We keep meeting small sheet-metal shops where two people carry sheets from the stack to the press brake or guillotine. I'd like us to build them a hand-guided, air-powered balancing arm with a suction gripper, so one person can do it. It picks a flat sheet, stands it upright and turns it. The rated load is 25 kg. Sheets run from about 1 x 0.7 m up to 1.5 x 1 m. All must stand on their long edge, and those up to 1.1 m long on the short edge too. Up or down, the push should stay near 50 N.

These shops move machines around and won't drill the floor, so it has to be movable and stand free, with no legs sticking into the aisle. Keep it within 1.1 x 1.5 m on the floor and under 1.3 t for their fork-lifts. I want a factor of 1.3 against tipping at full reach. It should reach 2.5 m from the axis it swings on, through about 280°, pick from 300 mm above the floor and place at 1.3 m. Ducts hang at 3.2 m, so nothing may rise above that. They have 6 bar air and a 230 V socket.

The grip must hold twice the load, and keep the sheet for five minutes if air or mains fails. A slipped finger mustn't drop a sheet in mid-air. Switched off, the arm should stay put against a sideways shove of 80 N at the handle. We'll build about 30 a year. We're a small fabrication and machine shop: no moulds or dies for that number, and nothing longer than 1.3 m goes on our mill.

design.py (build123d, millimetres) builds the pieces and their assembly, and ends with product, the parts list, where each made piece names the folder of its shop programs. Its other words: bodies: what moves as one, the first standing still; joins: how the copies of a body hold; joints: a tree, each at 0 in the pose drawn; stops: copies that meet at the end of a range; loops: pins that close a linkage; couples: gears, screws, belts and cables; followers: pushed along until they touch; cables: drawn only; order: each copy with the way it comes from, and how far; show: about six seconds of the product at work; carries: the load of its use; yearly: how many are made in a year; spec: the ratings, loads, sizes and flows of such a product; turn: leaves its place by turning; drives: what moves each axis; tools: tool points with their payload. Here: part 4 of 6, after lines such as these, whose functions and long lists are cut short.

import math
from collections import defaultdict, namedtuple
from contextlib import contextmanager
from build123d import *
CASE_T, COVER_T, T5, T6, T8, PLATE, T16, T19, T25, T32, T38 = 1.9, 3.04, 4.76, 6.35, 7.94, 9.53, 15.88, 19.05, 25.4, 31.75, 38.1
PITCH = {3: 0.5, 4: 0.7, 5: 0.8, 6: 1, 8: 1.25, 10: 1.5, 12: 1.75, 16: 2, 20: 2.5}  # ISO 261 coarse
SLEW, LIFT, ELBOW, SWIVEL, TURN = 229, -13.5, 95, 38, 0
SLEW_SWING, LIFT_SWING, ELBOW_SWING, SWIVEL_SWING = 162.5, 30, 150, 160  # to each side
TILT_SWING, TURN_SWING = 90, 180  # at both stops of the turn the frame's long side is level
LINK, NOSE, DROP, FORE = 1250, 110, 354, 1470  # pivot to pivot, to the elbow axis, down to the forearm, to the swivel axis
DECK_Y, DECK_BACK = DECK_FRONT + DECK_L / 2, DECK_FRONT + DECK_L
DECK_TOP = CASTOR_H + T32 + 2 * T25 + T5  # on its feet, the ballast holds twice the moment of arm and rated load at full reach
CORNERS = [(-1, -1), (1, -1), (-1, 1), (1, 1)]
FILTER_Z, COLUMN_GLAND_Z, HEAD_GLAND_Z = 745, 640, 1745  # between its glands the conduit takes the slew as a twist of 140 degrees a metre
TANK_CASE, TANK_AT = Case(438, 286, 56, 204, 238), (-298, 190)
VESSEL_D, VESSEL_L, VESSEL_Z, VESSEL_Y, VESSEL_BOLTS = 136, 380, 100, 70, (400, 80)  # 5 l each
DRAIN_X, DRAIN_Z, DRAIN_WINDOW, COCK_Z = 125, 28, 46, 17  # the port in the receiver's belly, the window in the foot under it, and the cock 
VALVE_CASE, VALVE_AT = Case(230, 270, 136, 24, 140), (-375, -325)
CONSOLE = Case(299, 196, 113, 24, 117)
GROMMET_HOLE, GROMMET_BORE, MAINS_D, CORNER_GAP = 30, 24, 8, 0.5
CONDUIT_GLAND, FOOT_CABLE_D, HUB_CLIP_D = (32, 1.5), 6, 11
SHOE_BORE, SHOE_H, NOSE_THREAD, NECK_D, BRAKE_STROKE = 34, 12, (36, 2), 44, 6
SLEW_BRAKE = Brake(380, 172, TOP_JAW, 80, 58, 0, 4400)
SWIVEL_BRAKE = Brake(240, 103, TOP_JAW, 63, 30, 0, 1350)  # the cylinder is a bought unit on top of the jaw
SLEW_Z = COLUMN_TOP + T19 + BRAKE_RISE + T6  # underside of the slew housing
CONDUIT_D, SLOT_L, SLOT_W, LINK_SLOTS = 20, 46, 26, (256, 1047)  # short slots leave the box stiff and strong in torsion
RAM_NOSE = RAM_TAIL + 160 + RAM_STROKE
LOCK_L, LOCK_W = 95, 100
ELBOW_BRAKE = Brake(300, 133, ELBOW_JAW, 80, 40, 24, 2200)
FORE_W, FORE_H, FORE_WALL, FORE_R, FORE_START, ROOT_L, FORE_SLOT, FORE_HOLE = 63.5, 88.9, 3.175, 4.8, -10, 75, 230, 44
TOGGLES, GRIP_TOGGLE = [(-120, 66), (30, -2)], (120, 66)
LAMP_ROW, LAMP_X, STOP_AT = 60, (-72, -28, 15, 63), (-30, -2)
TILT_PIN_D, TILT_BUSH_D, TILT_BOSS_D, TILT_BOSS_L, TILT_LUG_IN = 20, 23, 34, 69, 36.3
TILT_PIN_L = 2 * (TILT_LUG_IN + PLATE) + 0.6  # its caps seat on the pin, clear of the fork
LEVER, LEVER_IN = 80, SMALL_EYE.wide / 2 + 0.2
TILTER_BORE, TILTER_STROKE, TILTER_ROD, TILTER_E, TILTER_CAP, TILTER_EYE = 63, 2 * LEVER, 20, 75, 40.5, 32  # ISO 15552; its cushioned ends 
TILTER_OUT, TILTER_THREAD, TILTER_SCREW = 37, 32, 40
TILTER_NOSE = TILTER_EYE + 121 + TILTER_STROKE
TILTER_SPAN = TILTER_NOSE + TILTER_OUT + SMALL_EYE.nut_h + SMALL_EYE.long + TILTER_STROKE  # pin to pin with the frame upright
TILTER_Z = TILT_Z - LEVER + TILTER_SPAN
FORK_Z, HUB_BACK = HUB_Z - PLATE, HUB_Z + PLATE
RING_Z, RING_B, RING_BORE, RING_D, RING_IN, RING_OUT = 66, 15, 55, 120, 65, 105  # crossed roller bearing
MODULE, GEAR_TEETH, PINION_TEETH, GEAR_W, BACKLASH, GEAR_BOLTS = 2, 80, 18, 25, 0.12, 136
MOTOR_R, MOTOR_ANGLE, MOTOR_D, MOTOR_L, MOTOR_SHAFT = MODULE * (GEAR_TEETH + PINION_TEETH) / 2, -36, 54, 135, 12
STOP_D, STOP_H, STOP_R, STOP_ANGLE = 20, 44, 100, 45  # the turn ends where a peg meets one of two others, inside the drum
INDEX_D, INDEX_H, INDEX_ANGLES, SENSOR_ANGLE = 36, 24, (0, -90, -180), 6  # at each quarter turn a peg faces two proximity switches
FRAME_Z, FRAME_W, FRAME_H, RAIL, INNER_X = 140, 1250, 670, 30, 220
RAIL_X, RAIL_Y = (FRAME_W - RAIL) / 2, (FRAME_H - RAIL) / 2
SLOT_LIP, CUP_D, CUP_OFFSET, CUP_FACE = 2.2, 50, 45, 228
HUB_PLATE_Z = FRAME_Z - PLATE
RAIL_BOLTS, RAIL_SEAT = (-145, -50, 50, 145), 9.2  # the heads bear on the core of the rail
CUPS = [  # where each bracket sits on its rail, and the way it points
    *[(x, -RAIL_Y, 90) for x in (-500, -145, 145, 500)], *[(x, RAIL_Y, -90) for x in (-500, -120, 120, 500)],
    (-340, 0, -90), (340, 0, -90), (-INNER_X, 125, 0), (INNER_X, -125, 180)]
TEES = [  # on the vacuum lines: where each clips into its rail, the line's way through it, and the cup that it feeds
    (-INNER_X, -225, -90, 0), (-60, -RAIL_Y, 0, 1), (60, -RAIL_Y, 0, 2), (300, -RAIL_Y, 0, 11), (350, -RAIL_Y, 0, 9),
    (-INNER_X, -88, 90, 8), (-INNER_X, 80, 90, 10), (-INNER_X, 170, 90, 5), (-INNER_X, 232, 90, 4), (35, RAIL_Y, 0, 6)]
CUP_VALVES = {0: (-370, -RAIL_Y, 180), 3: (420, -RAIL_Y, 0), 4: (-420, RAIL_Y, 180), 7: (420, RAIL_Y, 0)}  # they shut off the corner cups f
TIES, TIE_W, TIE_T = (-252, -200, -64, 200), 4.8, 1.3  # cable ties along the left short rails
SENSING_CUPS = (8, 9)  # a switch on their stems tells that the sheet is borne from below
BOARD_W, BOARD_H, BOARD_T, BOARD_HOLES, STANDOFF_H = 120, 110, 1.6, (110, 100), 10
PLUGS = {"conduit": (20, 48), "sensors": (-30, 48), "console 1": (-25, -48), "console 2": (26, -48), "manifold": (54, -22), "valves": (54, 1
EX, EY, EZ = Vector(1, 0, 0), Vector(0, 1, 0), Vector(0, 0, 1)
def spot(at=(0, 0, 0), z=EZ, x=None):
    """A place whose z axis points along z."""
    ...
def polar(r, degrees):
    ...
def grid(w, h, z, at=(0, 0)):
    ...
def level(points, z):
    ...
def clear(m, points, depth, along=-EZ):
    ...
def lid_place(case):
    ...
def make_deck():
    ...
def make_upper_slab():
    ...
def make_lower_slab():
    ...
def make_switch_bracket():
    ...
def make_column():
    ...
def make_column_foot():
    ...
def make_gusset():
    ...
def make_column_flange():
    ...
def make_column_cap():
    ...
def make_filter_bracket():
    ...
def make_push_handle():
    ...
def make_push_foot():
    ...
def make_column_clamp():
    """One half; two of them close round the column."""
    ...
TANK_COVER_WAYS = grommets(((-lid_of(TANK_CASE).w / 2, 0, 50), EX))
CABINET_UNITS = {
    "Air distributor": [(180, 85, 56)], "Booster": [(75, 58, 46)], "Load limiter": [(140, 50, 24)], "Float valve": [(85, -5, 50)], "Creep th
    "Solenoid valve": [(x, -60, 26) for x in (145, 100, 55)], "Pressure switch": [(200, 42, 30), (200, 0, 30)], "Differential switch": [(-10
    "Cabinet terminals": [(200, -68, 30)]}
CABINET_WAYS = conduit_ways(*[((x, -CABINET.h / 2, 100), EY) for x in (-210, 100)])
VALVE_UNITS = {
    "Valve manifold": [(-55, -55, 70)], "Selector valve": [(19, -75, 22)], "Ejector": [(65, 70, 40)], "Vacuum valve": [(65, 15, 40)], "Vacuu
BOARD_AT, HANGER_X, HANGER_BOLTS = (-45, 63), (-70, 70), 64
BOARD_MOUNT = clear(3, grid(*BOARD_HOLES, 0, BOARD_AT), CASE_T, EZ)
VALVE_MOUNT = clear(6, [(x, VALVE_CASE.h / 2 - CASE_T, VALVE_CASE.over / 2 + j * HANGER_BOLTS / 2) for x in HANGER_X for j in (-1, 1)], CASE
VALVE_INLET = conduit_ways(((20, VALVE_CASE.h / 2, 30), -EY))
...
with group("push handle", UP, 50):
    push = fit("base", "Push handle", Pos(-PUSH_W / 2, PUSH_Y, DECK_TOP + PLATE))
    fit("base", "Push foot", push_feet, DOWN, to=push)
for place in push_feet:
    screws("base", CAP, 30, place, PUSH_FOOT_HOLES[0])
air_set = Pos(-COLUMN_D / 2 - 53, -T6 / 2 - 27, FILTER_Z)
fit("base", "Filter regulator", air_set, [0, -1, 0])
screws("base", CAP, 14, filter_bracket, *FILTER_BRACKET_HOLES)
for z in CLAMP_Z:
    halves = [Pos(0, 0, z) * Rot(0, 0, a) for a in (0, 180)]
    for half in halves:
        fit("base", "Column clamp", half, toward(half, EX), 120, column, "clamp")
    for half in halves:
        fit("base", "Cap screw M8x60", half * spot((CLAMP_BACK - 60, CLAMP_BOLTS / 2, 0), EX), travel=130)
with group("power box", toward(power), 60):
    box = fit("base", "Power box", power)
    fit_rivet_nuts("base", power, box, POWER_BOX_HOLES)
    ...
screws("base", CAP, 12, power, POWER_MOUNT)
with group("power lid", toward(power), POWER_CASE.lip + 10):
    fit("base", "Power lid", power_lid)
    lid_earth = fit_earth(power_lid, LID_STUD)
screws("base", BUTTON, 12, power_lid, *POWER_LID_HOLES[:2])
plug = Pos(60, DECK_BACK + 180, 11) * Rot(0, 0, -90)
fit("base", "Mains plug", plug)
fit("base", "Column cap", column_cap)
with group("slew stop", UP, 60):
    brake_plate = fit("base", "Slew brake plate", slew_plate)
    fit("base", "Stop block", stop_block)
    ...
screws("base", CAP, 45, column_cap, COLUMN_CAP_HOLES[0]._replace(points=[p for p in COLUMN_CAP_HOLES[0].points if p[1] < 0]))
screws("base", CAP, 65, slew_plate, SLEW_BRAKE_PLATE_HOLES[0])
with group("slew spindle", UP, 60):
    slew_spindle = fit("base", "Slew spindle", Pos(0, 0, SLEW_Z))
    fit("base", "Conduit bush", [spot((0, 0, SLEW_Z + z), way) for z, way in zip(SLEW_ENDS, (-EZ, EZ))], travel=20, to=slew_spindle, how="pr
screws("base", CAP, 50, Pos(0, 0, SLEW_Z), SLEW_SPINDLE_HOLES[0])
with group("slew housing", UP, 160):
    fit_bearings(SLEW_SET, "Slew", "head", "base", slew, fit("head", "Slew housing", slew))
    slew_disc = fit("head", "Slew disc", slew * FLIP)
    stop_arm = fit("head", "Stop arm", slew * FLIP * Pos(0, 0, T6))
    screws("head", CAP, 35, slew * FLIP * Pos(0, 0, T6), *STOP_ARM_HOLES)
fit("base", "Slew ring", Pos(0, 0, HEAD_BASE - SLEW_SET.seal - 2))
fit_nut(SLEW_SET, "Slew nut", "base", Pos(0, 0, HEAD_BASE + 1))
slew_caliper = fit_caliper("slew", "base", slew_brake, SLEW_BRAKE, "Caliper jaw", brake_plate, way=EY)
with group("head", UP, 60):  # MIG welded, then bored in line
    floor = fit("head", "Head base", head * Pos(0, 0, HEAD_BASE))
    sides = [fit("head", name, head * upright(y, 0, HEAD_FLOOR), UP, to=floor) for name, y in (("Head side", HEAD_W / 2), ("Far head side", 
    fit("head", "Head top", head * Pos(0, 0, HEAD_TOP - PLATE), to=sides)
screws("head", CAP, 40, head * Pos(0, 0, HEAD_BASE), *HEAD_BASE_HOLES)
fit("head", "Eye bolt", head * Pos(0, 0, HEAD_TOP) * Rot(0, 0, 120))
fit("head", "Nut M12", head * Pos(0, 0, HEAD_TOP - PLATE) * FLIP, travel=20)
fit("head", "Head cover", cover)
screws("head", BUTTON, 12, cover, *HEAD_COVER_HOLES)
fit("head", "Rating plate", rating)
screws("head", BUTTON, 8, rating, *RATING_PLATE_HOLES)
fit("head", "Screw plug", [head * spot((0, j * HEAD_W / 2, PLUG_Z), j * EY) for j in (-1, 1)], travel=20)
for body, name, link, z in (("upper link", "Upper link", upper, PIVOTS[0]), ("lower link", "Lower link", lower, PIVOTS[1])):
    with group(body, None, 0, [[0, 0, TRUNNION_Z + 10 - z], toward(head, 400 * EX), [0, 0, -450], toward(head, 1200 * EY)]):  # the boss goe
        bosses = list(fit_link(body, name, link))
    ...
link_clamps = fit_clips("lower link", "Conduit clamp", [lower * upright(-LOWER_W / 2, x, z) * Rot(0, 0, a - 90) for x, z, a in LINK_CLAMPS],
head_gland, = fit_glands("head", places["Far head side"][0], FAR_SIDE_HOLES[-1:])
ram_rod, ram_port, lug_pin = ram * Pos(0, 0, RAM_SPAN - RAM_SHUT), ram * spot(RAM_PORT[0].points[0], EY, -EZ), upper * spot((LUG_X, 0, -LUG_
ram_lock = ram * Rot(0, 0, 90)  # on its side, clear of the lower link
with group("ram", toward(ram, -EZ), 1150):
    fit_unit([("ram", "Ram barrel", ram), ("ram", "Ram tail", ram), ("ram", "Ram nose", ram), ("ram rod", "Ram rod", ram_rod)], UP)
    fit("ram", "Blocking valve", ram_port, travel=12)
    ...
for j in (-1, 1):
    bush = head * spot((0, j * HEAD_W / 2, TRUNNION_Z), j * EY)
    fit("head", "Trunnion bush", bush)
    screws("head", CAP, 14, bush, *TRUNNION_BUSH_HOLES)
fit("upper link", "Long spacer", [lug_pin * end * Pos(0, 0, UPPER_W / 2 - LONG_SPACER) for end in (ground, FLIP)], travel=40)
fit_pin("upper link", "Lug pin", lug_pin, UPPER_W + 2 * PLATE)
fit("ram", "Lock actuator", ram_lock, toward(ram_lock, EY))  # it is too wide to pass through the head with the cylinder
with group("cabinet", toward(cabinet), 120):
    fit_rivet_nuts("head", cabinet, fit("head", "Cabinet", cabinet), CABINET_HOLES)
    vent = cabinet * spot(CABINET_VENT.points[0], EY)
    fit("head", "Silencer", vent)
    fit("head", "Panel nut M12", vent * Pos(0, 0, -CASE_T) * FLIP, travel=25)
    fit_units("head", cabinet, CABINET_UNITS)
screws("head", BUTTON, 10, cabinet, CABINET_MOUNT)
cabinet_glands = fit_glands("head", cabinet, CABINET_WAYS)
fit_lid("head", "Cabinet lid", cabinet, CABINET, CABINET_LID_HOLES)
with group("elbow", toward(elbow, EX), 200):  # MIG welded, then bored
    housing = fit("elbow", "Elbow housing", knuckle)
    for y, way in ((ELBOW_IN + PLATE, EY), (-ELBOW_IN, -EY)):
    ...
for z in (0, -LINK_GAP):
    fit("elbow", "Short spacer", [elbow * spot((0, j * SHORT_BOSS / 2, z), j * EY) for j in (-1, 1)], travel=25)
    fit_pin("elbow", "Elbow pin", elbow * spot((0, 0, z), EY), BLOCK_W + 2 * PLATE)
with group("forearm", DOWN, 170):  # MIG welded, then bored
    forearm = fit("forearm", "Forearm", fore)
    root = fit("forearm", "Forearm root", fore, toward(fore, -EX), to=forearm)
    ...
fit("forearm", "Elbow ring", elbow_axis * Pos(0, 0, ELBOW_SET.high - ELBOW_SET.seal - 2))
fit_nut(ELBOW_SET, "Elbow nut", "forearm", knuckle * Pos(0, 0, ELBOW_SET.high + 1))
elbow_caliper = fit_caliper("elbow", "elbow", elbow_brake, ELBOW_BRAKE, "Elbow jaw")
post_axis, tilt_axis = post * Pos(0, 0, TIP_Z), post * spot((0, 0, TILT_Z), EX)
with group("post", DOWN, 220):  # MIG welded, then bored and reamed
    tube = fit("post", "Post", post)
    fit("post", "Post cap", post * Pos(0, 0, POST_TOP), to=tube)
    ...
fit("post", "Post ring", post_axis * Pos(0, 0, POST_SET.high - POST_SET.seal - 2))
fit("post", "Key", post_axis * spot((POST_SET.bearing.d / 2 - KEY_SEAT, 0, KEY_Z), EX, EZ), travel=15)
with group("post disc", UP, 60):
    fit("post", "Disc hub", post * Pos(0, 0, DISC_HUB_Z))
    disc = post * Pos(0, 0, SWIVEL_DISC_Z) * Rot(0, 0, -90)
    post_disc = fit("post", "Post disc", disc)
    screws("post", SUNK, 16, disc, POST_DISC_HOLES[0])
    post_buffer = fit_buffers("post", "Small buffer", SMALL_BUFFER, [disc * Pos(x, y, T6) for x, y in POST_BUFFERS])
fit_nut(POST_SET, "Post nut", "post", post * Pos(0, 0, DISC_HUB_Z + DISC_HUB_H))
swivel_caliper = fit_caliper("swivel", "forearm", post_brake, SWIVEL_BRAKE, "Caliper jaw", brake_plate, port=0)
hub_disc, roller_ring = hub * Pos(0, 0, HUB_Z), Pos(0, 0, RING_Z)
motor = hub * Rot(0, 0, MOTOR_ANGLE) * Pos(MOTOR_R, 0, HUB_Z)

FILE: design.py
rotor = motor * Rot(0, 0, 180 / PINION_TEETH - TURN * GEAR_TEETH / PINION_TEETH)
with group("hub", toward(hub), 260):
    fit("hub", "Hub disc", hub_disc)
    with group("fork", toward(hub, -EZ), 60):  # MIG welded, then reamed in line
        fork = fit("hub", "Fork plate", hub * Pos(0, 0, FORK_Z))
        for name, inner in (("Hub lug", TILT_LUG_IN), ("Hub lever", LEVER_IN)):
            fit("hub", name, [hub * spot((x, 0, 0), EX) for x in (inner, -inner - PLATE)], toward(hub, -EZ), to=fork)
    screws("hub", CAP, 20, hub_disc, FORK_FIXING)
    sensors = [hub * Pos(*at, HUB_PLATE_Z - INDEX_H - SENSOR_GAP) for at in SENSORS]
    for at, sensor in zip(SENSORS, sensors):
        fit("hub", "Proximity switch", sensor, toward(hub, -EZ))
        fit("hub", "Panel nut M12", [hub_disc * Pos(*at, PLATE), hub_disc * Pos(*at, 0) * FLIP], travel=50)
    fit_unit([("hub", "Air motor", motor), ("pinion", "Motor shaft", rotor)], toward(hub, -EZ), 70)
    screws("hub", SUNK, 16, hub_disc, MOTOR_FIXING)
    fit("hub", "Hub drum", hub * Pos(0, 0, HUB_BACK))
    screws("hub", CAP, 16, hub_disc, DRUM_FIXING)
    clips = fit_clips("hub", "Hose clip", [hub_disc * Rot(0, 0, a) * Pos(CLIP_R, 0, 0) * FLIP for a in CLIP_ANGLES])
    pinion = fit("pinion", "Turn pinion", rotor * Pos(0, 0, PINION_Z))
    fit("pinion", "Washer", rotor * Pos(0, 0, PINION_Z + GEAR_W))
    fit("pinion", "Cap screw M5x12", rotor * Pos(0, 0, PINION_Z + GEAR_W + 2))
    turn_stops = fit("hub", "Turn stop", [hub_disc * Pos(x, y, PLATE) for x, y, _ in STOP_FIXING.points])
    screws("hub", CAP, 25, hub_disc, STOP_FIXING)
    fit("hub", "Hub stub", hub * Pos(0, 0, HUB_BACK))
    with group("turn gear", toward(hub), 80):
        gear = fit("frame", "Turn gear", frame * roller_ring)
        fit_unit([("frame", "Roller bearing outer ring", frame * roller_ring), ("hub", "Roller bearing inner ring", hub * roller_ring)], toward(hub, -EZ), 30)
        screws("frame", CAP, 18, frame * roller_ring, RING_SCREWS)
    screws("hub", CAP, 30, hub_disc, RING_FIXING)
    fit("frame", "Hub spacer", frame * Pos(0, 0, RING_Z + GEAR_W))
    hub_plate = frame * Pos(0, 0, HUB_PLATE_Z)
    with group("hub plate", toward(hub), 60):
        fit("frame", "Hub plate", hub_plate)
        turn_peg = fit("frame", "Turn stop", hub_plate * Pos(*polar(STOP_R, STOP_ANGLE)) * FLIP)
        screws("frame", CAP, 25, hub_plate, PEG_FIXING)
        fit("frame", "Index peg", [hub_plate * Pos(x, y) * FLIP for x, y, _ in INDEX_FIXING.points])
        screws("frame", SUNK, 16, hub_plate, INDEX_FIXING)
    screws("frame", SUNK, 60, hub_plate, HUB_PLATE_HOLES[0])
fit_pin("hub", "Tilt pin", tilt_axis * FLIP, TILT_PIN_L)
tilt_rod, lever_pin, tilter_pin = tilter * Pos(0, 0, TILTER_STROKE), hub * spot((0, LEVER, -LEVER), EX), post * spot((0, -LEVER, TILTER_Z), EX)
with group("tilt cylinder", toward(post, -EY), 120):
    fit_unit([("tilter", "Tilt cylinder", tilter), ("tilt rod", "Tilt rod", tilt_rod)], UP)
    fit("tilt rod", "Tilt jam nut", tilt_rod * Pos(0, 0, TILTER_NOSE + TILTER_OUT))
    fit_unit([("tilt rod", "Tilt eye", tilter * Pos(0, 0, TILTER_SPAN)), ("hub", "Tilt eye ball", lever_pin)], DOWN)
    tilter_ports = [tilter * spot(p, EX, EY) for p in TILTER_PORTS[0].points]
    fit("tilter", "Flow control", tilter_ports, travel=15)
for body, place, half in (("post", tilter_pin, TILTER_SCREW / 2), ("hub", lever_pin, LEVER_IN + PLATE)):  # the first nut seats on its screw's shoulder; the second draws the levers onto the ball
    fit(body, f"Shoulder screw 16x{TILTER_SCREW}", place * Pos(0, 0, half), travel=62)
    fit(body, "Lock nut M12", place * FLIP * Pos(0, 0, half), travel=25)

# ---------------------------------------------------------------- valve box and console
fit_rivet_nuts("post", valves, fit("post", "Valve box", valves, DOWN), VALVE_BOX_HOLES)
screws("post", CAP, 12, valves, VALVE_MOUNT)
valve_gland, = fit_glands("post", valves, VALVE_INLET)
fit_grommets("post", valves, VALVE_WAYS)
fit_units("post", valves, VALVE_UNITS)
blow_elbow = places["Vacuum valve"][0] * Pos(BLOW_PORT[0].points[0]) * Rot(0, 0, 215)
fit("post", "Blow-off throttle", blow_elbow, travel=12)
board = valves * Pos(*BOARD_AT, CASE_T + STANDOFF_H)
fit("post", "Standoff", [valves * Pos(x, y, CASE_T) for x, y, _ in BOARD_MOUNT.points], travel=150)
screws("post", BUTTON, 6, valves, BOARD_MOUNT)
fit("post", "Relay board", board, travel=150)
screws("post", BUTTON, 6, board, clear(3, grid(*BOARD_HOLES, BOARD_T), BOARD_T))
fit_lid("post", "Valve lid", valves, VALVE_CASE, VALVE_LID_HOLES)
with group("console case", toward(console), 200):
    fit_rivet_nuts("post", console, fit("post", "Console case", console), CONSOLE_CASE_HOLES)
    fit_grommets("post", console, CONSOLE_WAYS)
    fit_units("post", console, CONSOLE_UNITS)
    regulators = [console * Pos(x, y, CASE_T) * FLIP for x, y in REGULATORS]
    fit("post", "Precision regulator", regulators, toward(console), 160)
    fit("post", f"Panel nut M{REGULATOR_NECK}", [regulator * Pos(0, 0, CASE_T) for regulator in regulators], travel=50)
    regulator_elbows = [regulator * spot(p, -EZ, -EX) for regulator in regulators for p in REGULATOR_PORTS[0].points]
    fit("post", "Tap elbow", regulator_elbows, travel=12)
    for name, row, m in zip(("Power switch", "Silencer"), CONSOLE_SIDES, (16, 12)):
        side = console * spot(row.points[0], -row.along)
        fit("post", name, side)
        fit("post", f"Panel nut M{m}", side * Pos(0, 0, -CASE_T) * FLIP, travel=35)
screws("post", BUTTON, 10, console, CONSOLE_MOUNT)
with group("console face", toward(console), 120):
    face = fit("post", "Console face", console * lid_place(CONSOLE))
    fit("post", "Gauge pod", pod, toward(console, EY), to=face)  # spot welded
    fit("post", "Stop guard", panel * Pos(*STOP_AT, 0))
    for name, (d, at) in CONTROLS.items():
        fit("post", name, [panel * Pos(x, y, 2 * (name == "Stop button")) * Rot(0, 0, 180 * (name == "Lever switch" and x < 0)) for x, y in at])
        fit("post", f"Panel nut M{d}", [panel * Pos(x, y, -CASE_T) * FLIP for x, y in at])
    switch, display = fit_unit([("post", name, panel * Pos(*SWITCH_AT, 0)) for name in ("Vacuum switch", "Switch display")], toward(panel))
    joins += [[switch, face, "snap"], [display, switch, "glue"]]  # the display is part of the switch as sold
    for name, (x, y) in zip(("Vacuum gauge", "Gauge", "Gauge"), GAUGES):
        gauge = pod * Pos(x, y, 0) * Rot(0, 180, 0)
        joins.append([*fit_unit([("post", f"{name} case", gauge), ("post", f"{name} dial", gauge)], toward(panel)), "press"])  # the dial is part of the gauge as sold
        fit("post", "Gauge ring", gauge * Pos(0, 0, -CASE_T) * FLIP)
screws("post", BUTTON, 12, console * lid_place(CONSOLE), *CONSOLE_FACE_HOLES[:2])
fit("post", "Grip", [bars[1] * FLIP * Pos(x, 0, 0) for x, _, _ in HANDLE_BAR_HOLES[0].points], toward(desk, -EY))
for bar in bars:
    screws("post", BUTTON, 16, bar, clear(5, HANDLE_BAR_HOLES[0].points, T6))

# ---------------------------------------------------------------- cup frame
back = frame * Pos(0, 0, FRAME_Z)  # the rails' faces toward the operator
JOINT_PLATES = [
    *[("Corner plate", CORNER_SCREWS, Pos(i * RAIL_X, j * RAIL_Y) * Rot(0, 0, a)) for (i, j), a in zip(CORNERS, (0, 90, 270, 180))],
    *[("Tee plate", TEE_SCREWS, Pos(i * INNER_X, j * RAIL_Y) * Rot(0, 0, 90 + 90 * j)) for i, j in CORNERS],
    *[("Tee plate", TEE_SCREWS, Pos(i * RAIL_X, 0) * Rot(0, 0, 90 * i)) for i in (-1, 1)],
    *[("Cross plate", CROSS_SCREWS, Pos(i * INNER_X, 0)) for i in (-1, 1)]]
BRACKETS = [Pos(x, y) * Rot(0, 0, a) for x, y, a in CUPS]
PLATE_SCREWS = [point(at, x, y)[:2] for _, row, at in JOINT_PLATES for x, y in row] + [(x, y) for x, y, _ in CUPS]
RAILS = [  # name, middle, length, direction
    ("Middle rail", (0, 0), MID_L, EX), *[("Short rail", (i * INNER_X, j * RAIL_Y / 2), STUB_L, EY) for i, j in CORNERS],
    *[("End rail", (i * RAIL_X, 0), UPRIGHT_L, EY) for i in (-1, 1)], *[("Long rail", (0, j * RAIL_Y), FRAME_W, EX) for j in (-1, 1)]]


def on_rail(at, middle, long, along):
    offset = Vector(*at) - Vector(*middle)
    return offset.cross(along).length < 1 and offset.length < long / 2


FEEDS = {cup: (x, y) for x, y, _, cup in TEES} | {cup: row[:2] for cup, row in CUP_VALVES.items()} | {5: CUPS[5][:2]}  # where each cup's elbow points
tees = [back * Pos(x, y) * Rot(0, 0, a) * FLIP for x, y, a, _ in TEES]
cup_valves = {cup: back * Pos(x, y) * Rot(0, 0, a) * FLIP for cup, (x, y, a) in CUP_VALVES.items()}
with group("frame", toward(frame), 120):
    for k, (name, middle, long, along) in enumerate(RAILS):
        with group(f"rail {k + 1}", toward(frame), 50):
            rail = fit("frame", name, back * spot(Vector(*middle, RAIL / 2) - along * long / 2, along, EY if along is EX else EX))
            for p in sorted([p for p in [*PLATE_SCREWS, MANIFOLD_AT] if on_rail(p, middle, long, along)], key=lambda p: Vector(*p).dot(along)):
                fit("frame", "Slot nut", back * spot((*p, SLOT_LIP), -EZ, along), toward(frame, along), round((Vector(*middle) - Vector(*p)).dot(along) + long / 2 + 12))
            for fitting, rows, seats in (("Tube tee", TEES, tees), ("Cup valve", CUP_VALVES.values(), cup_valves.values())):
                for row, seat in zip(rows, seats):
                    if on_rail(row[:2], middle, long, along):
                        fit("frame", fitting, seat, travel=15, to=rail, how="snap")
            for y in TIES:
                if on_rail((-INNER_X, y), middle, long, along):
                    tie = fit("frame", "Cable tie", back * Pos(-INNER_X, y), to=rail, how="tie")
                    benches[-1][-1] = {"put": [tie], "in_place": "tied"}
    for name in ("Corner plate", "Tee plate", "Cross plate"):
        fit("frame", name, [back * at * Pos(0, 0, -T5) for kind, _, at in JOINT_PLATES if kind == name], toward(frame, -EZ))
    fit("frame", "Cup bracket", [back * at * Pos(0, 0, -T5) for at in BRACKETS], toward(frame, -EZ))
    screws("frame", BUTTON, 12, back, clear(6, level(PLATE_SCREWS, -T5), T5, EZ))
    manifold = back * Pos(*MANIFOLD_AT) * FLIP
    fit("frame", "Vacuum manifold", manifold)
    screws("frame", CAP, 25, manifold, MANIFOLD_SCREW)
    stems = [back * at * Pos(CUP_OFFSET, 0, 0) for at in BRACKETS]
    fit("frame", "Spring stem", [stem for k, stem in enumerate(stems) if k not in SENSING_CUPS])
    fit("frame", "Sensing stem", [stems[k] for k in SENSING_CUPS])
    fit("frame", "Stem nut", [stem * Pos(0, 0, -T5) * FLIP for stem in stems])
    cup_elbows = [back * spot(point(at, CUP_OFFSET, 0, STEM_TAIL), -EZ, Vector(*FEEDS[k]) - Vector(point(at, CUP_OFFSET))) for k, at in enumerate(BRACKETS)]
    fit("frame", "Cup elbow", cup_elbows, travel=15)
    fit("frame", "Cup", [stem * Pos(0, 0, STEM_NOSE) for stem in stems], travel=15)
screws("frame", CAP, 30, back, clear(6, [(x, 0, RAIL - RAIL_SEAT) for x in RAIL_BOLTS], RAIL), clear_by=RAIL)


# ================================================================ hoses and cables
# Air: floor hose, filter-regulator locked at 6 bar, 5 l receiver with check valve and drain cock, and the conduit up the column to the cabinet's distributor and the valve box.
# The conduit is a 20 mm bundle of tubes and a 14-core torsion cable in spiral wrap; it and the console's harness are each laid as one cable
# Mains, 230 V 0.5 A: three-core cord, gland, terminal strip, 2 A breaker, power supply; the box and its lid each have an earth stud.
# 24 V 2.5 A: power supply, battery module, conduit, the relay board's 2.5 A fuse and the rocker's first pole; all coils and lamps take 1.3 A, which the battery gives for 20 minutes.
# The switched rail feeds everything, the warning and the battery's enable input too: switched off, nothing sounds or draws. While the cups hold, a relay bridges that pole.
# Stop chain: the four foot switches, supply pressure switch (5.4 bar), the rocker's second pole, and the safety relay with the stop button's two contacts and the reset button.
# Its output SAFE feeds every lever and toggle and the blocking valve's pilot: when it drops, lock and brakes grip by their springs, the cylinder is shut in, and the 5/3 valves close.
# Vacuum: the ejector needs no current, and keeps the two 5 l reservoirs at -75 to -85 kPa behind its check valve. An impulse valve joins the cups either to the reservoir or to the blow-off
# line, shuts off the other, and stays set without current. Without air, a leak of 0.5 l/min takes over 10 minutes to bring the vacuum down to -21 kPa, where an upright sheet slips.
# Vacuum switch: output GOOD at -65 kPa (twelve cups then hold an upright sheet with 770 N at a friction of 0.5) and output HOLD at -35 kPa.
# Grip: the toggle springs back. It sets the impulse valve and, held until GOOD, latches LOADED and the green lamp; nothing else does.
# Balance: the selector, a 3/2 valve of its own, passes the console's empty (4.1 bar) or loaded regulator (4.9 bar for 25 kg) through the load limiter (5.1 bar, 32 kg) to the booster.
# Speed: between booster and cylinder lies the creep throttle, which holds 25 kg of unbalance to 0.15 m/s, up or down. The float valve bypasses it once the two pressures have been
# EVEN (0.12 bar) for 1.3 s with the lock free; it shuts on grip, on release, and when the flow of 0.44 m/s parts them again.
# Rod lock: it is freed only after the cylinder has been over 3.8 bar (second pressure switch) and STILL (within 0.03 bar of the booster) for 1.3 s. Loaded without HOLD sets it.
# Release: both levers select the empty pressure for as long as they are held, and the sheet creeps down. It counts as landed once, for 1.3 s, the lock is free, the cylinder is STILL
# and off its end, and both sensing stems are pressed in (some 30 N on the grips). Only then is the impulse valve reset, LOADED dropped and the blow-off worked.
# Warning (red lamp and buzzer): loaded without GOOD, low air, or mains lost.
# Slew brake, rod lock, blocking valve's pilot (3/2) and float valve: 3 W each, in the cabinet. Elbow and swivel brakes and blow-off (5/2), tilt and turn (5/3): the manifold's 1 W valves.
# With the cups down the tilt cylinder's reed switch feeds both turn levers. Otherwise each of the hub's proximity switches feeds one, and both together the lever that tilts up:
# a sheet stands up on its long or its short side, and can then be trimmed within 4.4 degrees of square.
# Gauges: vacuum at the cups, empty and loaded pressure, by 4 mm tubes. The ejector's exhaust leaves the valve box through the gap round its lid.
HOSE, ORANGE, BLUE, PALE, RED, BROWN, EARTH = "black rubber", "#f0703c plastic", "#2a62c8 plastic", "#9aa0a0 plastic", "red plastic", "#6b3a1e plastic", "#7fb02c plastic"
cables = []


def on(body, place, *points):
    """Points of a route: (x, y, z), or ((x, y, z), way)."""
    rows = [p if len(p) == 2 else (p, None) for p in points]
    return [(body, Vector(point(place, *at)), way and Vector(toward(place, Vector(way)))) for at, way in rows]


def smooth(*parts):
    """Where a point has no way of its own, the route runs smoothly through it."""
    route = [p for part in parts for p in part]
    steps = [Vector(), *[(b[1] - a[1]).normalized() for a, b in zip(route, route[1:])], Vector()]
    return [(body, at, (way or steps[k] + steps[k + 1]).normalized()) for k, (body, at, way) in enumerate(route)]


def lay(d, finish, *parts):
    cables.append({"d": d, "finish": finish, "through": [[body, [round(v, 2) for v in at], [round(v, 3) for v in way]] for body, at, way in smooth(*parts)]})


def beside(route, side, gap):
    """A route that keeps a gap from another, at first toward one side."""
    for body, at, way in route:
        side = (side - way * side.dot(way)).normalized()
        yield body, at + side * gap, way


def clipped(body, seats, d, way=-1):
    """Through the rings of P-clips."""
    return [p for seat in seats for p in on(body, seat * Pos(clip_ring(d)), *[((0, y * way, 0), way * EY) for y in (-6, 6)])]


def clamped(body, gland, way, inside=GLAND_TAIL):
    """Through one of the conduit's glands: way is 1 outward and -1 inward."""
    return on(body, gland, *[((0, 0, z), way * EZ) for z in (-inside, GLAND_NOSE)[::way]])


def through_slot(x, way):
    """Through a slot of the lower link in an S-bend: way is 1 inward and -1 outward."""
    return on("lower link", lower, *[((x + way * along, y, 0), (1, way * slope, 0)) for along, y, slope in ((-39, -47, 0), (13, -19, 1.5), (65, 9, 0))[::way]])


def pair(body, place, *points, apart=EY, colours=(RED, HOSE), d=1.8):
    """Two leads side by side."""
    for side, colour in zip((-1, 1), colours):
        lay(d, colour, on(body, place * Pos(apart * side * d * 0.8), *points))


# ---------------------------------------------------------------- supply
lay(12, HOSE, on("base", ground, (-867, 455, 6), ((-652, 507, 6), EX), (-587, 560, 40), ((-562, 590, 200), EZ), ((-467, 590, 275), EX), ((-400, 590, 275), EX), ((-110, 470, 275), -EY), (-112, 180, 330), (-140, 70, 560), (-215, 30, 680)), on("base", air_set, ((-105, 15, -12), (0.4, -0.7, 0.6)), ((-57, 0, 0), EX)))
TANK_WAY, RISER = TANK_CASE.over - TANK_COVER_WAYS[0].points[0][2], conduit_clips[1] * Pos(clip_ring(CONDUIT_D)) * FLIP


def from_vessel(place, port, side, y, z):
    """From a vessel's port out through the cover's grommet."""
    return on("base", place, ((port, 9 * side, VESSEL_TOP + 8), side * EY)) + on("base", tank, *[((x, y, TANK_WAY + z), EX) for x in (195, 250)])


lay(10, HOSE, from_vessel(receiver, VESSEL_PORTS[1], 1, -5.5, -3), on("base", ground, ((-210, 505, 432), EX), ((-128, 400, 450), -EY), (-120, 120, 560)), on("base", air_set, ((30, 4, -90), (0.1, -0.2, 1)), ((34, 0, -16), EZ)))
# air and vacuum join the conduit; the vacuum passes through the second reservoir
lay(10, HOSE, from_vessel(receiver, VESSEL_PORTS[0], 1, 5.5, -3), on("base", ground, ((-200, 541.5, 441), EX), (-63.5, 420, 570)), on("base", column_gland, ((-4.5, 0, 110), -EZ)))
lay(8, HOSE, from_vessel(reservoir, VESSEL_PORTS[1], -1, 0, 6.5), on("base", ground, ((-200, 570, 460), EX), (60, 555, 470), (230, 400, 470)), on("base", second_reservoir, ((VESSEL_PORTS[1], 9, VESSEL_TOP + 8), -EY)))
lay(8, HOSE, on("base", second_reservoir, ((VESSEL_PORTS[0], 9, VESSEL_TOP + 8), EY)), on("base", ground, (200, 290, 480), (90, 390, 545), ((0, 400, 585), -EY)), on("base", column_gland, ((5, 0, 110), -EZ)))
lay(6, BLUE, on("base", drain_elbow, ((20, 0, 13), EX)), on("base", drain_cock, ((0, 0, COCK_ENDS[0]), EZ)))
lay(6, BLUE, on("base", drain_cock, ((0, 0, COCK_ENDS[1]), EZ), ((0, 4 - COCK_Z, 140), EZ)), on("base", Pos(TANK_AT[0] + VESSEL_Y, DECK_BACK, DECK_TOP), ((0, 0, 4), EY), ((0, 30, -26), -EZ), ((0, 30, -120), -EZ)))
lay(MAINS_D, HOSE, on("base", plug, ((0, 0, 0), EX)), on("base", ground, (75, DECK_BACK + 70, 70), ((100, DECK_BACK + 25, 240), (0.1, -0.3, 1)), ((130, DECK_BACK - 80, 285), -EY), (170, 330, 320), (196, 60, 480), (185, -15, 900)),
    on("base", glands[0], ((0, 0, 31), -EZ), ((0, 0, -24), -EZ)))
lay(MAINS_D, HOSE, on("base", power, ((-55, -17, 78), EZ), ((10, -35, 122), EX)), on("base", glands[1], ((0, 0, -30), EZ), ((0, 0, 26), EZ)),
    on("base", ground, ((172, 38, 1450), EZ), ((174, 76, 1490), EY), ((176, 113, 1450), -EZ)), on("base", RISER, ((-4, 30, 0), -EY)))
lay(6, HOSE, on("base", RISER, ((4, 30, 0), EY)), on("base", ground, (150, 200, 1440), ((40, 345, 1450), (-0.7, 0.7, 0.1)), ((-10, 378, 1510), (-0.3, 0, 1)), ((-16, 335, 1560), (0.1, -1, 0))), clipped("base", [brake_clip], 6),
    on("slew caliper", slew_caliper.top * Pos(brake_port(SLEW_BRAKE)), ((-28, 28, -10), (1, 0, 0.45)), ((0, 0, 0), -EY)))

# ---------------------------------------------------------------- the foot switches, in a row
for start, seats, end in ((1, under_clips[:2], 0), (0, under_clips[2:5], 2), (2, under_clips[5:], 3)):
    lead = FOOT_SWITCH_LEADS[len(seats) % 2]
    lay(FOOT_CABLE_D, HOSE, on("base", foot_switches[start], (lead, -EZ)), clipped("base", seats, FOOT_CABLE_D), on("base", foot_switches[end], (lead, EZ)))
lay(FOOT_CABLE_D, HOSE, on("base", foot_switches[3], (FOOT_SWITCH_LEADS[1], -EZ)), on("base", Pos(0, DECK_BACK, DECK_TOP), ((230, 28, -60), EZ), ((221, -12, 20), -EY)), clipped("base", deck_clips, FOOT_CABLE_D),
    on("base", ground, (224, 170, 340), (222, 40, 620)), on("base", glands[2], ((0, 0, 31), -EZ), ((0, 0, -24), -EZ)))

# ---------------------------------------------------------------- inside the power box
pair("base", power, ((-130, 21, 75), EX), ((-74, 33, 36), -EZ), colours=(BROWN, BLUE), d=2.4)
lay(2.4, EARTH, on("base", lid_earth, ((16, 0, CASE_T + 2.7), EX)), on("base", power, (-105, 72, 130), (-132, 56, 70), (-128, 14, 20)), on("base", earth, ((16, 0, CASE_T + 2.7), -EX)))
lay(2.4, EARTH, on("base", power, ((-130, 18, 75), EX), (-118, 8, 40)), on("base", earth, ((16, 0, CASE_T + 2.7), -EX)))
lay(2.4, EARTH, on("base", earth, ((16, 0, CASE_T + 2.7), EX)), on("base", power, ((-112, 0, 24), EZ), (-70, 10, 62), ((-13, 24, 16), -EZ)))
pair("base", power, ((-50, 33, 36), EZ), (-15, 14, 76), (12, -14, 84), ((17, -50, 50), -EZ), colours=(BROWN, BLUE), d=2.4)
pair("base", power, ((83, -50, 50), EZ), (60, -12, 98), (0, 28, 66), ((-13, 36, 16), -EZ), colours=(BROWN, BLUE), d=2.4)
pair("base", power, ((-13, 66, 16), EZ), (-24, 34, 104), ((-30, -17, 78), -EZ), apart=EX)
pair("base", power, ((-130, -20, 115), EX), ((-76, -17, 78), -EZ))

# ---------------------------------------------------------------- the conduit: up the column and the slew spindle, along the lower link, through the forearm and round the swivel
# A gland or a clamp holds it on both sides of every joint, so that no tug reaches a fitting or a plug.
lay(CONDUIT_D, HOSE, on("base", RISER, ((0, 30, 0), -EY), ((0, -275, 0), -EY)), on("base", ground, ((238, 130, 880), (0, 0.2, -1)), (205, 220, 670), ((90, 290, 615), -EX)),
    on("base", column_gland, ((0, 0, 110), -EZ)), clamped("base", column_gland, -1), on("base", ground, ((0, 0, COLUMN_GLAND_Z + 70), EZ), ((0, 0, SLEW_Z + SLEW_ENDS[1] - 4), EZ)),
    on("head", head, ((0, -65, HEAD_GLAND_Z), -EY)), clamped("head", head_gland, 1), on("head", head, ((-88, -245, 1758), -EX)), clamped("head", cabinet_glands[0], -1, 38))
lay(CONDUIT_D, HOSE, clamped("head", cabinet_glands[1], 1, 38), on("head", head, ((-85, -245, 2075), EX), ((20, -225, 2058), (1, 0.45, -0.15)), ((100, -106, 2032), (0.1, 1, -0.2))), clipped("lower link", link_clamps[:1], CONDUIT_D, 1),
    through_slot(LINK_SLOTS[0], 1), through_slot(LINK_SLOTS[1], -1), clipped("lower link", link_clamps[1:], CONDUIT_D, 1),
    on("elbow", wrist, ((-195, -56, -190), (0, -0.2, -1)), (-210, -68, -300), (-182, -64, -400), (-115, -50, -470)),
    on("forearm", wrist, (-40, -85, -503), ((6, -164, -505), (0.3, -1, 0)), ((19, -235, -434), EZ)), on("forearm", root_gland, ((0, 0, GLAND_NOSE + 44), -EZ)), clamped("forearm", root_gland, -1),
    on("forearm", fore, ((FORE - FORE_SLOT - 130, 0, ROOT_WAY), EX), ((FORE - FORE_SLOT, 0, -43), (1, 0, -0.9)), ((FORE - FORE_SLOT + 42, 0, -59), EX)), clipped("forearm", [fore_clamp], CONDUIT_D),
    on("post", post, (-45, -15, -76), ((-15, -85, -76), -EY), ((-100, -150, -76), -EX), ((-175, -215, -72), -EY), ((-120, -285, -70), (1, -0.4, 0)), (-56, -335, -92)), clamped("post", valve_gland, -1, 17))
lay(6, ORANGE, on("lower link", lower, ((LINK_SLOTS[1] + 52, -49, 5), (1, -0.6, 0.5))), on("elbow", wrist, (-160, -92, -35), (-20, -85, -5), (70, -95, -22), (126, -112, -90)), on("elbow caliper", elbow_caliper.top, (brake_port(ELBOW_BRAKE), -EY)))
lay(6, ORANGE, on("forearm", tip, ((-166, -8, -58), (0.1, -1, 0)), (-164, -52, -38), (-172, -66, 45), (-168, -84, 135), ((-135, -92, 162), (1, 0, 0))), on("swivel caliper", swivel_caliper.top, (brake_port(SWIVEL_BRAKE), -EY)))


# ---------------------------------------------------------------- inside the cabinet and to the lift cylinder
def port(name, x, y, z, k=0):
    """A point of a unit in the cabinet or the valve box."""
    at = (CABINET_UNITS | VALVE_UNITS)[name][k]
    return at[0] + x, at[1] + y, CASE_T + z


def outlet_of(k):
    return port("Air distributor", DISTRIBUTOR_PORTS[k], 0, 40), EZ


def conduit_end(k, x, z):
    """Where the conduit from the column (0) or to the arm (1) opens."""
    at = CABINET_WAYS[k].points[0]
    return at[0] + x, at[1] + 38, at[2] + z


def tube(d, finish, *points):
    lay(d, finish, on("head", cabinet, *points))


tube(10, BLUE, (conduit_end(0, -4, 0), EY), ((-130, 72, 130), EX), ((70, 84, 135), EX), (outlet_of(0)[0], -EZ))  # supply
tube(8, BLUE, outlet_of(1), ((114, 112, 90), (-1, 0.3, 0)), ((78, 119, 54), (-0.2, 0, -1)), (port("Booster", 0, 33, 24), -EY))
tube(8, BLUE, outlet_of(2), (158, 50, 112), (128, -20, 116), (conduit_end(1, 4, 3), -EY))  # on to the valve box
for k, over in enumerate([(176, -10, 100), (168, 5, 142), (150, 18, 160)]):  # to the valves of slew brake, rod lock and blocking valve
    tube(6, BLUE, outlet_of(3 + k), over, (port("Solenoid valve", 0, -12, 45, k), -EZ))
tube(4, BLUE, outlet_of(6), (150, 30, 126), (port("Float valve", 0, 11, 54), -EZ))
tube(4, BLUE, outlet_of(7), (222, 63, 74), (port("Pressure switch", 14, 0, 48), -EZ))
tube(6, HOSE, (conduit_end(0, 2, 6), EY), ((-165, -48, 140), EX), ((45, -48, 135), EX), (conduit_end(1, -5, 3), -EY))  # vacuum
tube(6, HOSE, (port("Solenoid valve", 0, 12, 45), EZ), ((70, -36, 160), -EX), ((-160, -36, 128), -EX), (conduit_end(0, 6, 1), -EY))  # back to the slew brake
tube(4, ORANGE, (conduit_end(1, -1, 7), EY), (128, 5, 104), (port("Load limiter", 16, 0, 42), -EZ))  # the pilot, from the selector
tube(4, ORANGE, (port("Load limiter", -16, 0, 42), EZ), ((100, 54, 116), -EX), (port("Booster", 0, 0, 88), -EZ))
tube(12, BLUE, (port("Booster", -33, -8, 24), -EX), ((-2, 46, 70), EZ), ((55, 28, 112), (1, -0.4, 0)), (port("Float valve", 24, 7, 60), -EZ))
lay(12, BLUE, on("head", cabinet, (port("Float valve", -24, 7, 60), EZ), ((61, 2, 95), EZ), ((16, 0, 140), -EX), ((-29, 0, 95), -EZ)), on("ram", ram_port, ((26, 0, 16), -EX)))
for i, over in ((-1, (96, -24, 94)), (1, (131, -10, 80))):
    tube(6, BLUE, (port("Float valve", 24 * i, -10.5, 56), EZ), (over, EX), (port("Creep throttle", 9 * i, -11, 38), -EZ))
lay(4, BLUE, on("ram", ram_tap, ((18, 0, 12), EX)), on("head", cabinet, ((-28, 42, 70), EZ), ((-58, 76, 110), (-0.7, 0.7, 0)), (port("Differential switch", 2, 0, 58), -EZ)))
tube(4, BLUE, (port("Differential switch", 15, 0, 58), EZ), ((-20, 100, 152), EX), ((170, 100, 156), (1, -0.3, 0)), (228, 30, 120), (port("Pressure switch", 14, 0, 48, 1), -EZ))
tube(4, BLUE, (port("Booster", -33, 20, 40), -EX), ((-42, 102, 86), -EX), (port("Differential switch", 28, 0, 58), -EZ))
lay(4, PALE, on("head", cabinet, (port("Solenoid valve", 0, 12, 45, 2), EZ), ((32, -36, 92), (-1, 0.6, 0)), ((8, -20, 45), -EZ)), on("ram", ram_port, ((4, 0, BLOCKER_TOP - 4), -EX)))
lay(6, PALE, on("head", cabinet, (port("Solenoid valve", 0, 12, 45, 1), EZ), ((50, -58, 92), -EX), ((0, -72, 0), -EZ)), on("head", head, (0, -92, 1950), (75, -90, 1935)),
    on("ram", ram, (-84, 100, 300)), on("ram", ram_lock, ((70, 118, RAM_NOSE + LOCK_L + 20), EZ), ((46, 118, RAM_NOSE + LOCK_L + 46), -EX), ((22, 118, RAM_NOSE + LOCK_L + 8), -EZ)))
WAYS = [port("Cabinet terminals", 12, 7 * k - 31.5, 34) for k in range(10)]
tube(8, PALE, (conduit_end(0, 3, -5), EY), ((-160, -58, 108), (1, 0, 0.4)), ((-20, -64, 160), EX), ((125, -56, 150), (1, 0, -0.3)), (port("Cabinet terminals", -12, 22, 34), -EZ))
tube(8, PALE, (port("Cabinet terminals", -12, -20, 34), EZ), ((168, -62, 86), (-0.7, 0.5, 0.5)), ((128, -58, 96), -EX), (conduit_end(1, 0, -5), -EY))
for k, to in enumerate([*[port("Solenoid valve", 0, -42, 56, n) for n in (2, 1, 0)], port("Float valve", 0, -7, 72), *[port("Pressure switch", -13, 0, 56, n) for n in (0, 1)]]):  # the coils and the switches
    pair("head", cabinet, (WAYS[k], EZ), ((WAYS[k][0] + to[0]) / 2, (WAYS[k][1] + to[1]) / 2, (80, 76, 72, 125, 92, 80)[k]), (to, -EZ), apart=EY if k < 4 else EX)
tube(5, PALE, (WAYS[7], EZ), ((238, 40, 150), EY), ((170, 116, 164), -EX), ((-50, 116, 160), -EX), (port("Differential switch", -20, 0, 62), -EZ))
lay(3, PALE, on("head", cabinet, (WAYS[9], EZ), ((140, -30, 166), -EX), ((0, -22, 150), (-1, 0, -0.4)), ((-30, -40, 20), -EZ)), on("ram", ram, ((-36, 104, RAM_REED[2] + 30), -EY), (RAM_REED, -EZ)))


# ---------------------------------------------------------------- inside the valve box
def plugged(name):
    return (BOARD_AT[0] + PLUGS[name][0], BOARD_AT[1] + PLUGS[name][1], 26), EZ


HARNESS = (-68, -36, 88)  # where the console's harness begins
lay(8, BLUE, on("post", valves, ((22, 118, 26), -EY), ((18, 30, 22), -EY), (port("Valve manifold", 55, 26, 13), -EY)))  # supply
lay(6, BLUE, on("post", valves, ((24, 118, 29), -EY), ((38, 81, 26), -EY)))  # to the ejector
lay(6, HOSE, on("post", valves, ((22, 118, 36), -EY), ((24, 88, 56), (0.2, -0.5, 0.8)), ((48, 73, 72), (1, -0.3, 0)), ((70, 70, 38), -EZ)))  # from the reservoir
lay(8, HOSE, on("post", valves, ((80, 59, 20), -EY), ((80, 28, 20), -EY)))
lay(8, HOSE, on("post", valves, ((75, 2, 20), -EY), ((75, -30, 24), -EY)))
lay(8, PALE, on("post", valves, plugged("conduit"), ((-25, 108, 52), (0, -0.3, 1)), ((-14, 80, 78), (0.5, -1, 0)), ((6, 58, 54), (0.4, 0, -1)), ((15, 86, 29), EY), ((15, 118, 29), EY)))
lay(7, PALE, on("post", valves, plugged("manifold"), (-22, 20, 86), ((-55, -10, 53), -EZ)))
lay(4, PALE, on("post", valves, plugged("valves"), (18, 44, 56), (port("Vacuum valve", -33, 0, 26), -EZ)))
lay(4, PALE, on("post", valves, plugged("valves"), (30, 20, 72), (40, -70, 66), (port("Selector valve", 0, -29, 30), -EZ)))
for name in ("console 1", "console 2"):
    lay(7, PALE, on("post", valves, plugged(name), (HARNESS, -EY)))
lay(6, ORANGE, on("post", valves, ((-85, -20, 53), EZ), (-45, 40, 100), ((16, 118, 35), EY)))  # elbow and swivel brakes
lay(4, ORANGE, on("post", valves, (port("Selector valve", 0, 0, 40), EZ), (18, 0, 96), ((20, 118, 37), EY)))  # selector to load limiter and booster
lay(6, BLUE, on("post", valves, ((-25, -55, 53), EZ), ((0, -36, 76), (0.8, 0.6, 0))), on("post", blow_elbow, ((20, 0, 13), -EX)))  # blow-off
lay(4, HOSE, on("post", valves, ((78, -42, 46), EZ), (10, -5, 108), ((-64, HARNESS[1], 93), -EY)))  # to the vacuum switch and gauge
for k, at in enumerate([port("Valve manifold", 57, 10, 22), *[port("Selector valve", x, 0, 40) for x in (-12, 12)]]):  # supply to the regulators, and their two pressures back to the selector
    lay(4, BLUE, on("post", valves, (at, EZ), ((-36, -14 + 4 * k, 88 + 4 * k), (-1, 0.4, 0)), ((-64 - 4 * k, HARNESS[1], 85), -EY)))

# ---------------------------------------------------------------- tilt, turn and vacuum
OUTLET = VALVE_WAYS[1].points[0]


def outlet(at, x, z, *over):
    """From a port in the valve box down through its grommet."""
    return on("post", valves, (at, EZ), *over, *[((OUTLET[0] + x, OUTLET[1] + y, OUTLET[2] + z), -EY) for y in (12, -20)])


def sensor_lead(x, z):
    return outlet(plugged("sensors")[0], x, z, (x / 3, -40, 120 + z / 3))


lay(6, HOSE, outlet((-65, -55, 53), 5.5, -5.5), on("post", post, ((30, -255, -545), EY), ((45, -190, -450), EZ), ((46, -160, -310), (0, 0.3, 1))), on("tilter", tilter_ports[0], ((20, 0, 13), -EX)))
lay(6, HOSE, outlet((-65, -75, 53), 5.5, 5.5), on("post", post, ((40, -265, -580), EY)), on("tilter", tilter_ports[1], ((20, 0, 13), -EX)))
lay(3, PALE, sensor_lead(0, 9.5), on("post", post, ((42, -235, -540), EY), ((52, -150, -440), EZ), ((42, -84, -400), EZ)), on("tilter", tilter, ((TILTER_E / 2 - 2, 0, REED_END), -EZ)))
for j, sensor in zip((-1, 1), sensors):
    lay(6, HOSE, outlet((-45, -65 + 10 * j, 53), -5.5, 5.5 * j), on("post", post, ((40 + 8 * j, -335, -640), -EZ), ((70 + 8 * j, -260, -735), EY)), on("hub", motor, ((0, 11 * j, -MOTOR_L - 50), EZ), ((0, 11 * j, -MOTOR_L - 16), EZ)))
    lay(3, PALE, sensor_lead(-9.5 * j, 0), on("post", post, ((52, -330 - 14 * j, -650), -EZ), ((92, -220, -765 - 6 * j), EY)), on("hub", sensor, ((0, 0, -SENSOR_L - 50), EZ), ((0, 0, -SENSOR_L - 8), EZ)))
TO_FRAME = smooth(  # the vacuum hose and the sensing stems' lead run together, with a loop for the tilt and one for the turn
    on("post", post, ((22, -310, -580), (0, 0.4, -1)), (20, -190, -650), (-40, -140, -660), (-82, -120, -720)), on("hub", hub, ((-88, 85, -80), (0, 0.4, 1)), ((-92, 95, 0), (0, -0.3, 1))),
    clipped("hub", clips[:2], HUB_CLIP_D), on("hub", hub, (-70, -92, 34)), clipped("hub", clips[2:], HUB_CLIP_D), on("hub", hub, (35, -135, 44), (85, -195, 62), (50, -252, 92)),
    on("frame", frame, (0, -215, 108), (-50, -152, 112), ((-115, -122, 116), -EX)))
stem_reeds = [stems[k] * Pos(STEM_REED) for k in SENSING_CUPS]
lay(8, HOSE, outlet((65, -50, 46), 0, 0), beside(TO_FRAME, Vector(toward(post, EX)), 1.5), on("frame", manifold, ((28, -17, TUBE_Z - 1), -EX)))
lay(3, PALE, sensor_lead(0, -9.5), beside(TO_FRAME, Vector(toward(post, EX)), -4), on("frame", back, ((-160, -70, 4), (0, 1, 0.4)), *[((x, -11, 13), -EX) for x in (-195, -320)]), on("frame", stem_reeds[0], ((0, 0, -2), EX)))
lay(3, PALE, on("frame", stem_reeds[0], ((0, 0, 2), -EX)), on("frame", back, *[((x, -11, 17), EX) for x in (-320, 320)]), on("frame", stem_reeds[1], ((0, 0, 2), EX)))  # in the middle rail's slot


def to_cup(cup, finish, start, *over):
    """A cup's tube; that of a corner cup passes its valve."""
    start = start + on("frame", back, *over)
    if cup in cup_valves:
        lay(6, finish, start, on("frame", cup_valves[cup], ((-TEE_ARM, 0, TUBE_Z), EX)))
        start = on("frame", cup_valves[cup], ((TEE_ARM, 0, TUBE_Z), EX))
    lay(6, finish, start, on("frame", cup_elbows[cup], ((20, 0, 13), -EX)))


LOOPS = {0: [(-226, -270, -58), ((-290, -322, -36), (-1, -0.1, 0.4))], 4: [(-222, 285, -60), ((-320, 380, -36), (-1, 0, 0.2))], 5: [(-204, 225, -62), (-190, 310, -56), ((-150, 342, -55), EX)]}
for j, line, last in ((-1, tees[:5], 3), (1, tees[5:], 7)):  # two vacuum lines run from tee to tee
    start = on("frame", manifold, ((0, -42 * j, TUBE_Z), -j * EY))
    for tee in line:
        end = on("frame", tee, ((-TEE_ARM, 0, TUBE_Z), EX))
        corner = [] if start[0][2].dot(end[0][2]) > 0.9 else on("frame", back, ((-INNER_X, j * (RAIL_Y - 30), -TUBE_Z), j * EY), ((30 - INNER_X, j * RAIL_Y, -TUBE_Z), EX))
        lay(6, HOSE, start, corner, end)
        start = on("frame", tee, ((TEE_ARM, 0, TUBE_Z), EX))
    to_cup(last, HOSE, start)
for tee, (*_, cup) in zip(tees, TEES):
    to_cup(cup, ORANGE if cup in (0, 5, 9) else HOSE, on("frame", tee, ((0, 0, TUBE_Z + TEE_ARM), EZ)), *LOOPS.get(cup, ()))

# ---------------------------------------------------------------- console
STRIP, RELAY = CONSOLE_UNITS["Console terminals"][0][:2], [Vector(-49, j * 38, 4) for j in (1, -1)]


def terminal(k):
    return Vector(STRIP[0] + 12 * (-1) ** (k // 12), STRIP[1] - 38.5 + 7 * (k % 12), 36)


lay(18, HOSE, on("post", valves, (HARNESS, -EY), ((-60, -120, 75), -EY), ((-60, -160, 75), -EY)), on("post", post, (-20, -470, -640)), on("post", console, ((-85, 50, -70), EZ), ((-85, 50, 24), EZ)))
lay(10, PALE, on("post", console, ((-85, 50, 24), EZ), ((-96, 18, 66), -EY), (tuple(terminal(19)), -EZ)))
BACKS = {"Lever switch": 36, "Toggle switch": 30, "Grip toggle": 30, "Green lamp": 42, "Red lamp": 42}
LEADS = [(p, BACKS[name]) for name, (_, row) in CONTROLS.items() if name in BACKS for p in row] + [(SWITCH_AT, 26), ((SWITCH_AT[0] + 8, SWITCH_AT[1]), 26)]
STOP_LEADS = [(CONTROLS["Reset button"][1][0], 30), *[((STOP_AT[0], STOP_AT[1] + j * 5), 46) for j in (-1, 1)]]  # these go straight to the safety relay
for k, (at, behind) in enumerate(LEADS + STOP_LEADS):
    start, end = terminal(k) if k < len(LEADS) else RELAY[0] + EY * 3 * (len(LEADS) + 1 - k), Vector(*at, CONSOLE.over - behind)
    across = (end - start).cross(EZ).normalized()
    pair("post", console, (tuple(start), EZ), (*tuple((start + end) / 2)[:2], 50 + k / 2), (tuple(end), EZ), apart=across, d=1.4)
for k in (0, 1):  # the safety relay's supply and its output
    pair("post", console, (tuple(terminal(k)), EZ), (-64, -54 + 6 * k, 52), (tuple(RELAY[1] + EY * (8 * k - 4)), -EZ), d=1.4)
for k in (0, 1):  # the rocker's two poles
    pair("post", console, (tuple(terminal(23 - k)), EZ), (-118, 35, 60 + 6 * k), ((-126, CONSOLE.h / 2 - 30, 69 + 6 * k), EY), apart=EX, d=1.4)
lay(1.4, BLUE, on("post", console, (tuple(terminal(14)), EZ), (0, 10, 62), ((GRIP_TOGGLE[0] + 3, GRIP_TOGGLE[1], CONSOLE.over - BACKS["Grip toggle"]), EZ)))  # the grip toggle's break contact
lay(4, HOSE, on("post", console, ((-85, 46, 24), EZ), (-10, 48, 50), ((SWITCH_AT[0], SWITCH_AT[1] - 9, CONSOLE.over - 26), EZ)))
for k, fitting in enumerate(regulator_elbows):  # the outer regulator's tubes pass over the inner one
    lay(4, BLUE, on("post", fitting, ((18, 0, 12), EX), ((44, 0, 14 + 12 * (k // 2)), EX)), on("post", console, (15, 3 + 5 * k, 38), (-55, 41 + 2 * k, 48), ((-81 + k // 2 * 2, 47 + k % 2 * 6, 24), -EZ)))
for x, y in GAUGES:
    lay(4, BLUE, on("post", console, ((-85 + x / 15, 52, 24), EZ), ((x / 12, 90, 56), EY), ((x / 12, 104, 56), EY)), on("post", pod, ((-x, y, 38), -EZ)))

# ================================================================ the product
STEEL, STRONG, SHEET, SHAFT, ALLOY, LIGHT, PROFILE = "mild steel S235", "structural steel S355", "steel DC01", "steel C45", "alloy steel 42CrMo4", "aluminium 6061-T6", "aluminium 6063-T6"  # C45 and 42CrMo4 are bought quenched and tempered
YELLOW, GREY, BLACK, ZINC, ANODISED, BRIGHT = "#e6d800 paint", "#8e8c76 paint", "black paint", "zinc steel", "anodised aluminium", "ground steel"


def threads(rows, male=False):
    return [{"male": male, "d": row.d, "pitch": row.pitch, "from": list(p), "to": list(Vector(p) + row.along * row.depth)} for row in rows if row.kind == "tapped" for p in row.points]


def thread(d, pitch, start, end, male=True):
    return [{"male": male, "d": d, "pitch": pitch, "from": [0, 0, start], "to": [0, 0, end]}]


def made(folder, material, finish, holes=(), shape=None):
    listed = threads(holes) + (thread(*shape.thread) if shape else [])
    return {"folder": folder, "material": material, "finish": finish, **({"threads": listed} if listed else {})}


def bought(name, material, finish, grams, listed=()):
    return {"bought": name, "material": material, "finish": finish, "grams": grams, **({"threads": listed} if listed else {})}


def taper(s, ring):
    b = s.bearing
    return bought(f"taper roller bearing {b.name}, {b.d} x {b.D} x {b.T}", "bearing steel 100Cr6", BRIGHT, b.grams[ring])


def lip_seal(s):
    return bought(f"radial shaft seal {s.shoulder} x {s.bearing.D} x {s.seal}, NBR", "rubber NBR", "black rubber", round(s.bearing.D ** 2 / 200))


def slotted_nut(s):
    return bought(f"slotted bearing lock nut KMK {s.bearing.d // 5}, M{s.bearing.d} x {s.pitch}, locked by a set screw", "steel", ZINC, round(s.nut_d ** 2 * s.nut_h / 400),
                  thread(s.bearing.d, s.pitch, 0, s.nut_h, False) + threads(nut_lock(s)))


def control(name, finish, grams, d):
    return bought(name, "PA6", finish, grams, thread(d, 1, 0, -12))


def hinge(name, on, moves, place, way=EZ, **more):
    return {"name": name, "type": "hinge", "on": on, "moves": moves, "at": point(place), "axis": toward(place, way), **more}


def slide(name, on, moves, place, low, high, **more):
    return {"name": name, "type": "slide", "on": on, "moves": moves, "at": point(place), "axis": toward(place), "range": [round(low, 3), round(high, 3)], **more}


def shoulder_screw(d, long):
    m, tail, *_ = SHOULDER_SCREWS[d]
    return bought(f"shoulder screw ISO 7379, {d} x {long}, M{m}, 12.9", "steel", "blackened steel", round(d ** 2 * (long + 1.8 * d) / 162), thread(m, PITCH[m], -long, -long - tail))


def brake_unit(b):
    return f"spring-applied, air-released brake cylinder, {'two stages of ' * (b.high > 50)}bore {b.bore}, stroke {BRAKE_STROKE}, {b.newtons} N, free at 4.5 bar, nose M36 x 2"


def brake_cylinder(b, finish, grams):
    return bought(brake_unit(b), "aluminium", finish, grams, thread(*NOSE_THREAD, 0, -nose_length(b.jaw)))


def brake_piston(b, grams):
    return bought(brake_unit(b), "steel", "chrome", grams, thread(10, PITCH[10], *brake_stud(b)))


def swing(half, posed):
    return [-half - posed, half - posed]


RAM = "tie-rod air cylinder ISO 15552, 125 x 325, rod extended by 168, cushioned, trunnion, low-friction seals, G1/8 tapping in the tail, reed switch 24 V, 7363 N at 6 bar"
TILTER = "ISO air cylinder 63 x 160, cushioned, spherical rear eye MP6, reed switch 24 V, 1870 N at 6 bar"
MOTOR = "reversible vane air gear motor with a spring brake, 8 N m at 20 rpm and 6 bar"
LOCK = "spring-applied rod lock for a 32 mm rod, 7.5 kN"
SHOCK = "hydraulic shock absorber M25 x 1.5, stroke 25, 136 J, for 2000 to 6000 kg from 0.1 m/s, with return spring and fixed stop"
CASTOR = "heavy swivel castor, 125 x 45 polyurethane, plate 104 x 84, 450 kg"
BALL_BEARING = "double-row deep groove ball bearing 4206-2RS, 30 x 62 x 20, static 20.8 kN"
ROLLER_RING = "bolted crossed roller bearing 55 x 120 x 15, static 29.5 kN"
GAUGE, VACUUM_GAUGE = "panel pressure gauge 50, 0 to 10 bar", "panel vacuum gauge 50, -1 to 0 bar"
SWITCH = "digital vacuum switch 24 V, two outputs, 30 x 30, with panel adapter"
SLEW_RANGE, LIFT_RANGE, ELBOW_RANGE = swing(SLEW_SWING, SLEW - 270), swing(LIFT_SWING, LIFT), swing(ELBOW_SWING, ELBOW)  # the slew is centred on the front
SWIVEL_RANGE, TURN_RANGE = swing(SWIVEL_SWING, SWIVEL - 90), [-TURN, TURN_SWING - TURN]
CALIPERS = [("slew", "base", slew_caliper, slew_disc, SLEW_BRAKE), ("elbow", "elbow", elbow_caliper, elbow_disc, ELBOW_BRAKE), ("swivel", "forearm", swivel_caliper, post_disc, SWIVEL_BRAKE)]


def copies(name, piece):
    return [place * piece for place in places[name]]


if __name__ == "__main__":
    assembly = Compound(children=[
        *copies("Deck", make_deck()),  # Deck
        *copies("Column", make_column()),  # Column
        *copies("Column foot", make_column_foot()),  # Column foot
        *copies("Gusset", make_gusset()),  # Gusset
        *copies("Column flange", make_column_flange()),  # Column flange
        *copies("Column cap", make_column_cap()),  # Column cap
        *copies("Filter bracket", make_filter_bracket()),  # Filter bracket
        *copies("Push handle", make_push_handle()),  # Push handle
        *copies("Push foot", make_push_foot()),  # Push foot
        *copies("Upper slab", make_upper_slab()),  # Upper slab
        *copies("Lower slab", make_lower_slab()),  # Lower slab
        *copies("Switch bracket", make_switch_bracket()),  # Switch bracket
        *copies("Column clamp", make_column_clamp()),  # Column clamp
        *copies("Tank tray", make_tank_tray()),  # Tank tray
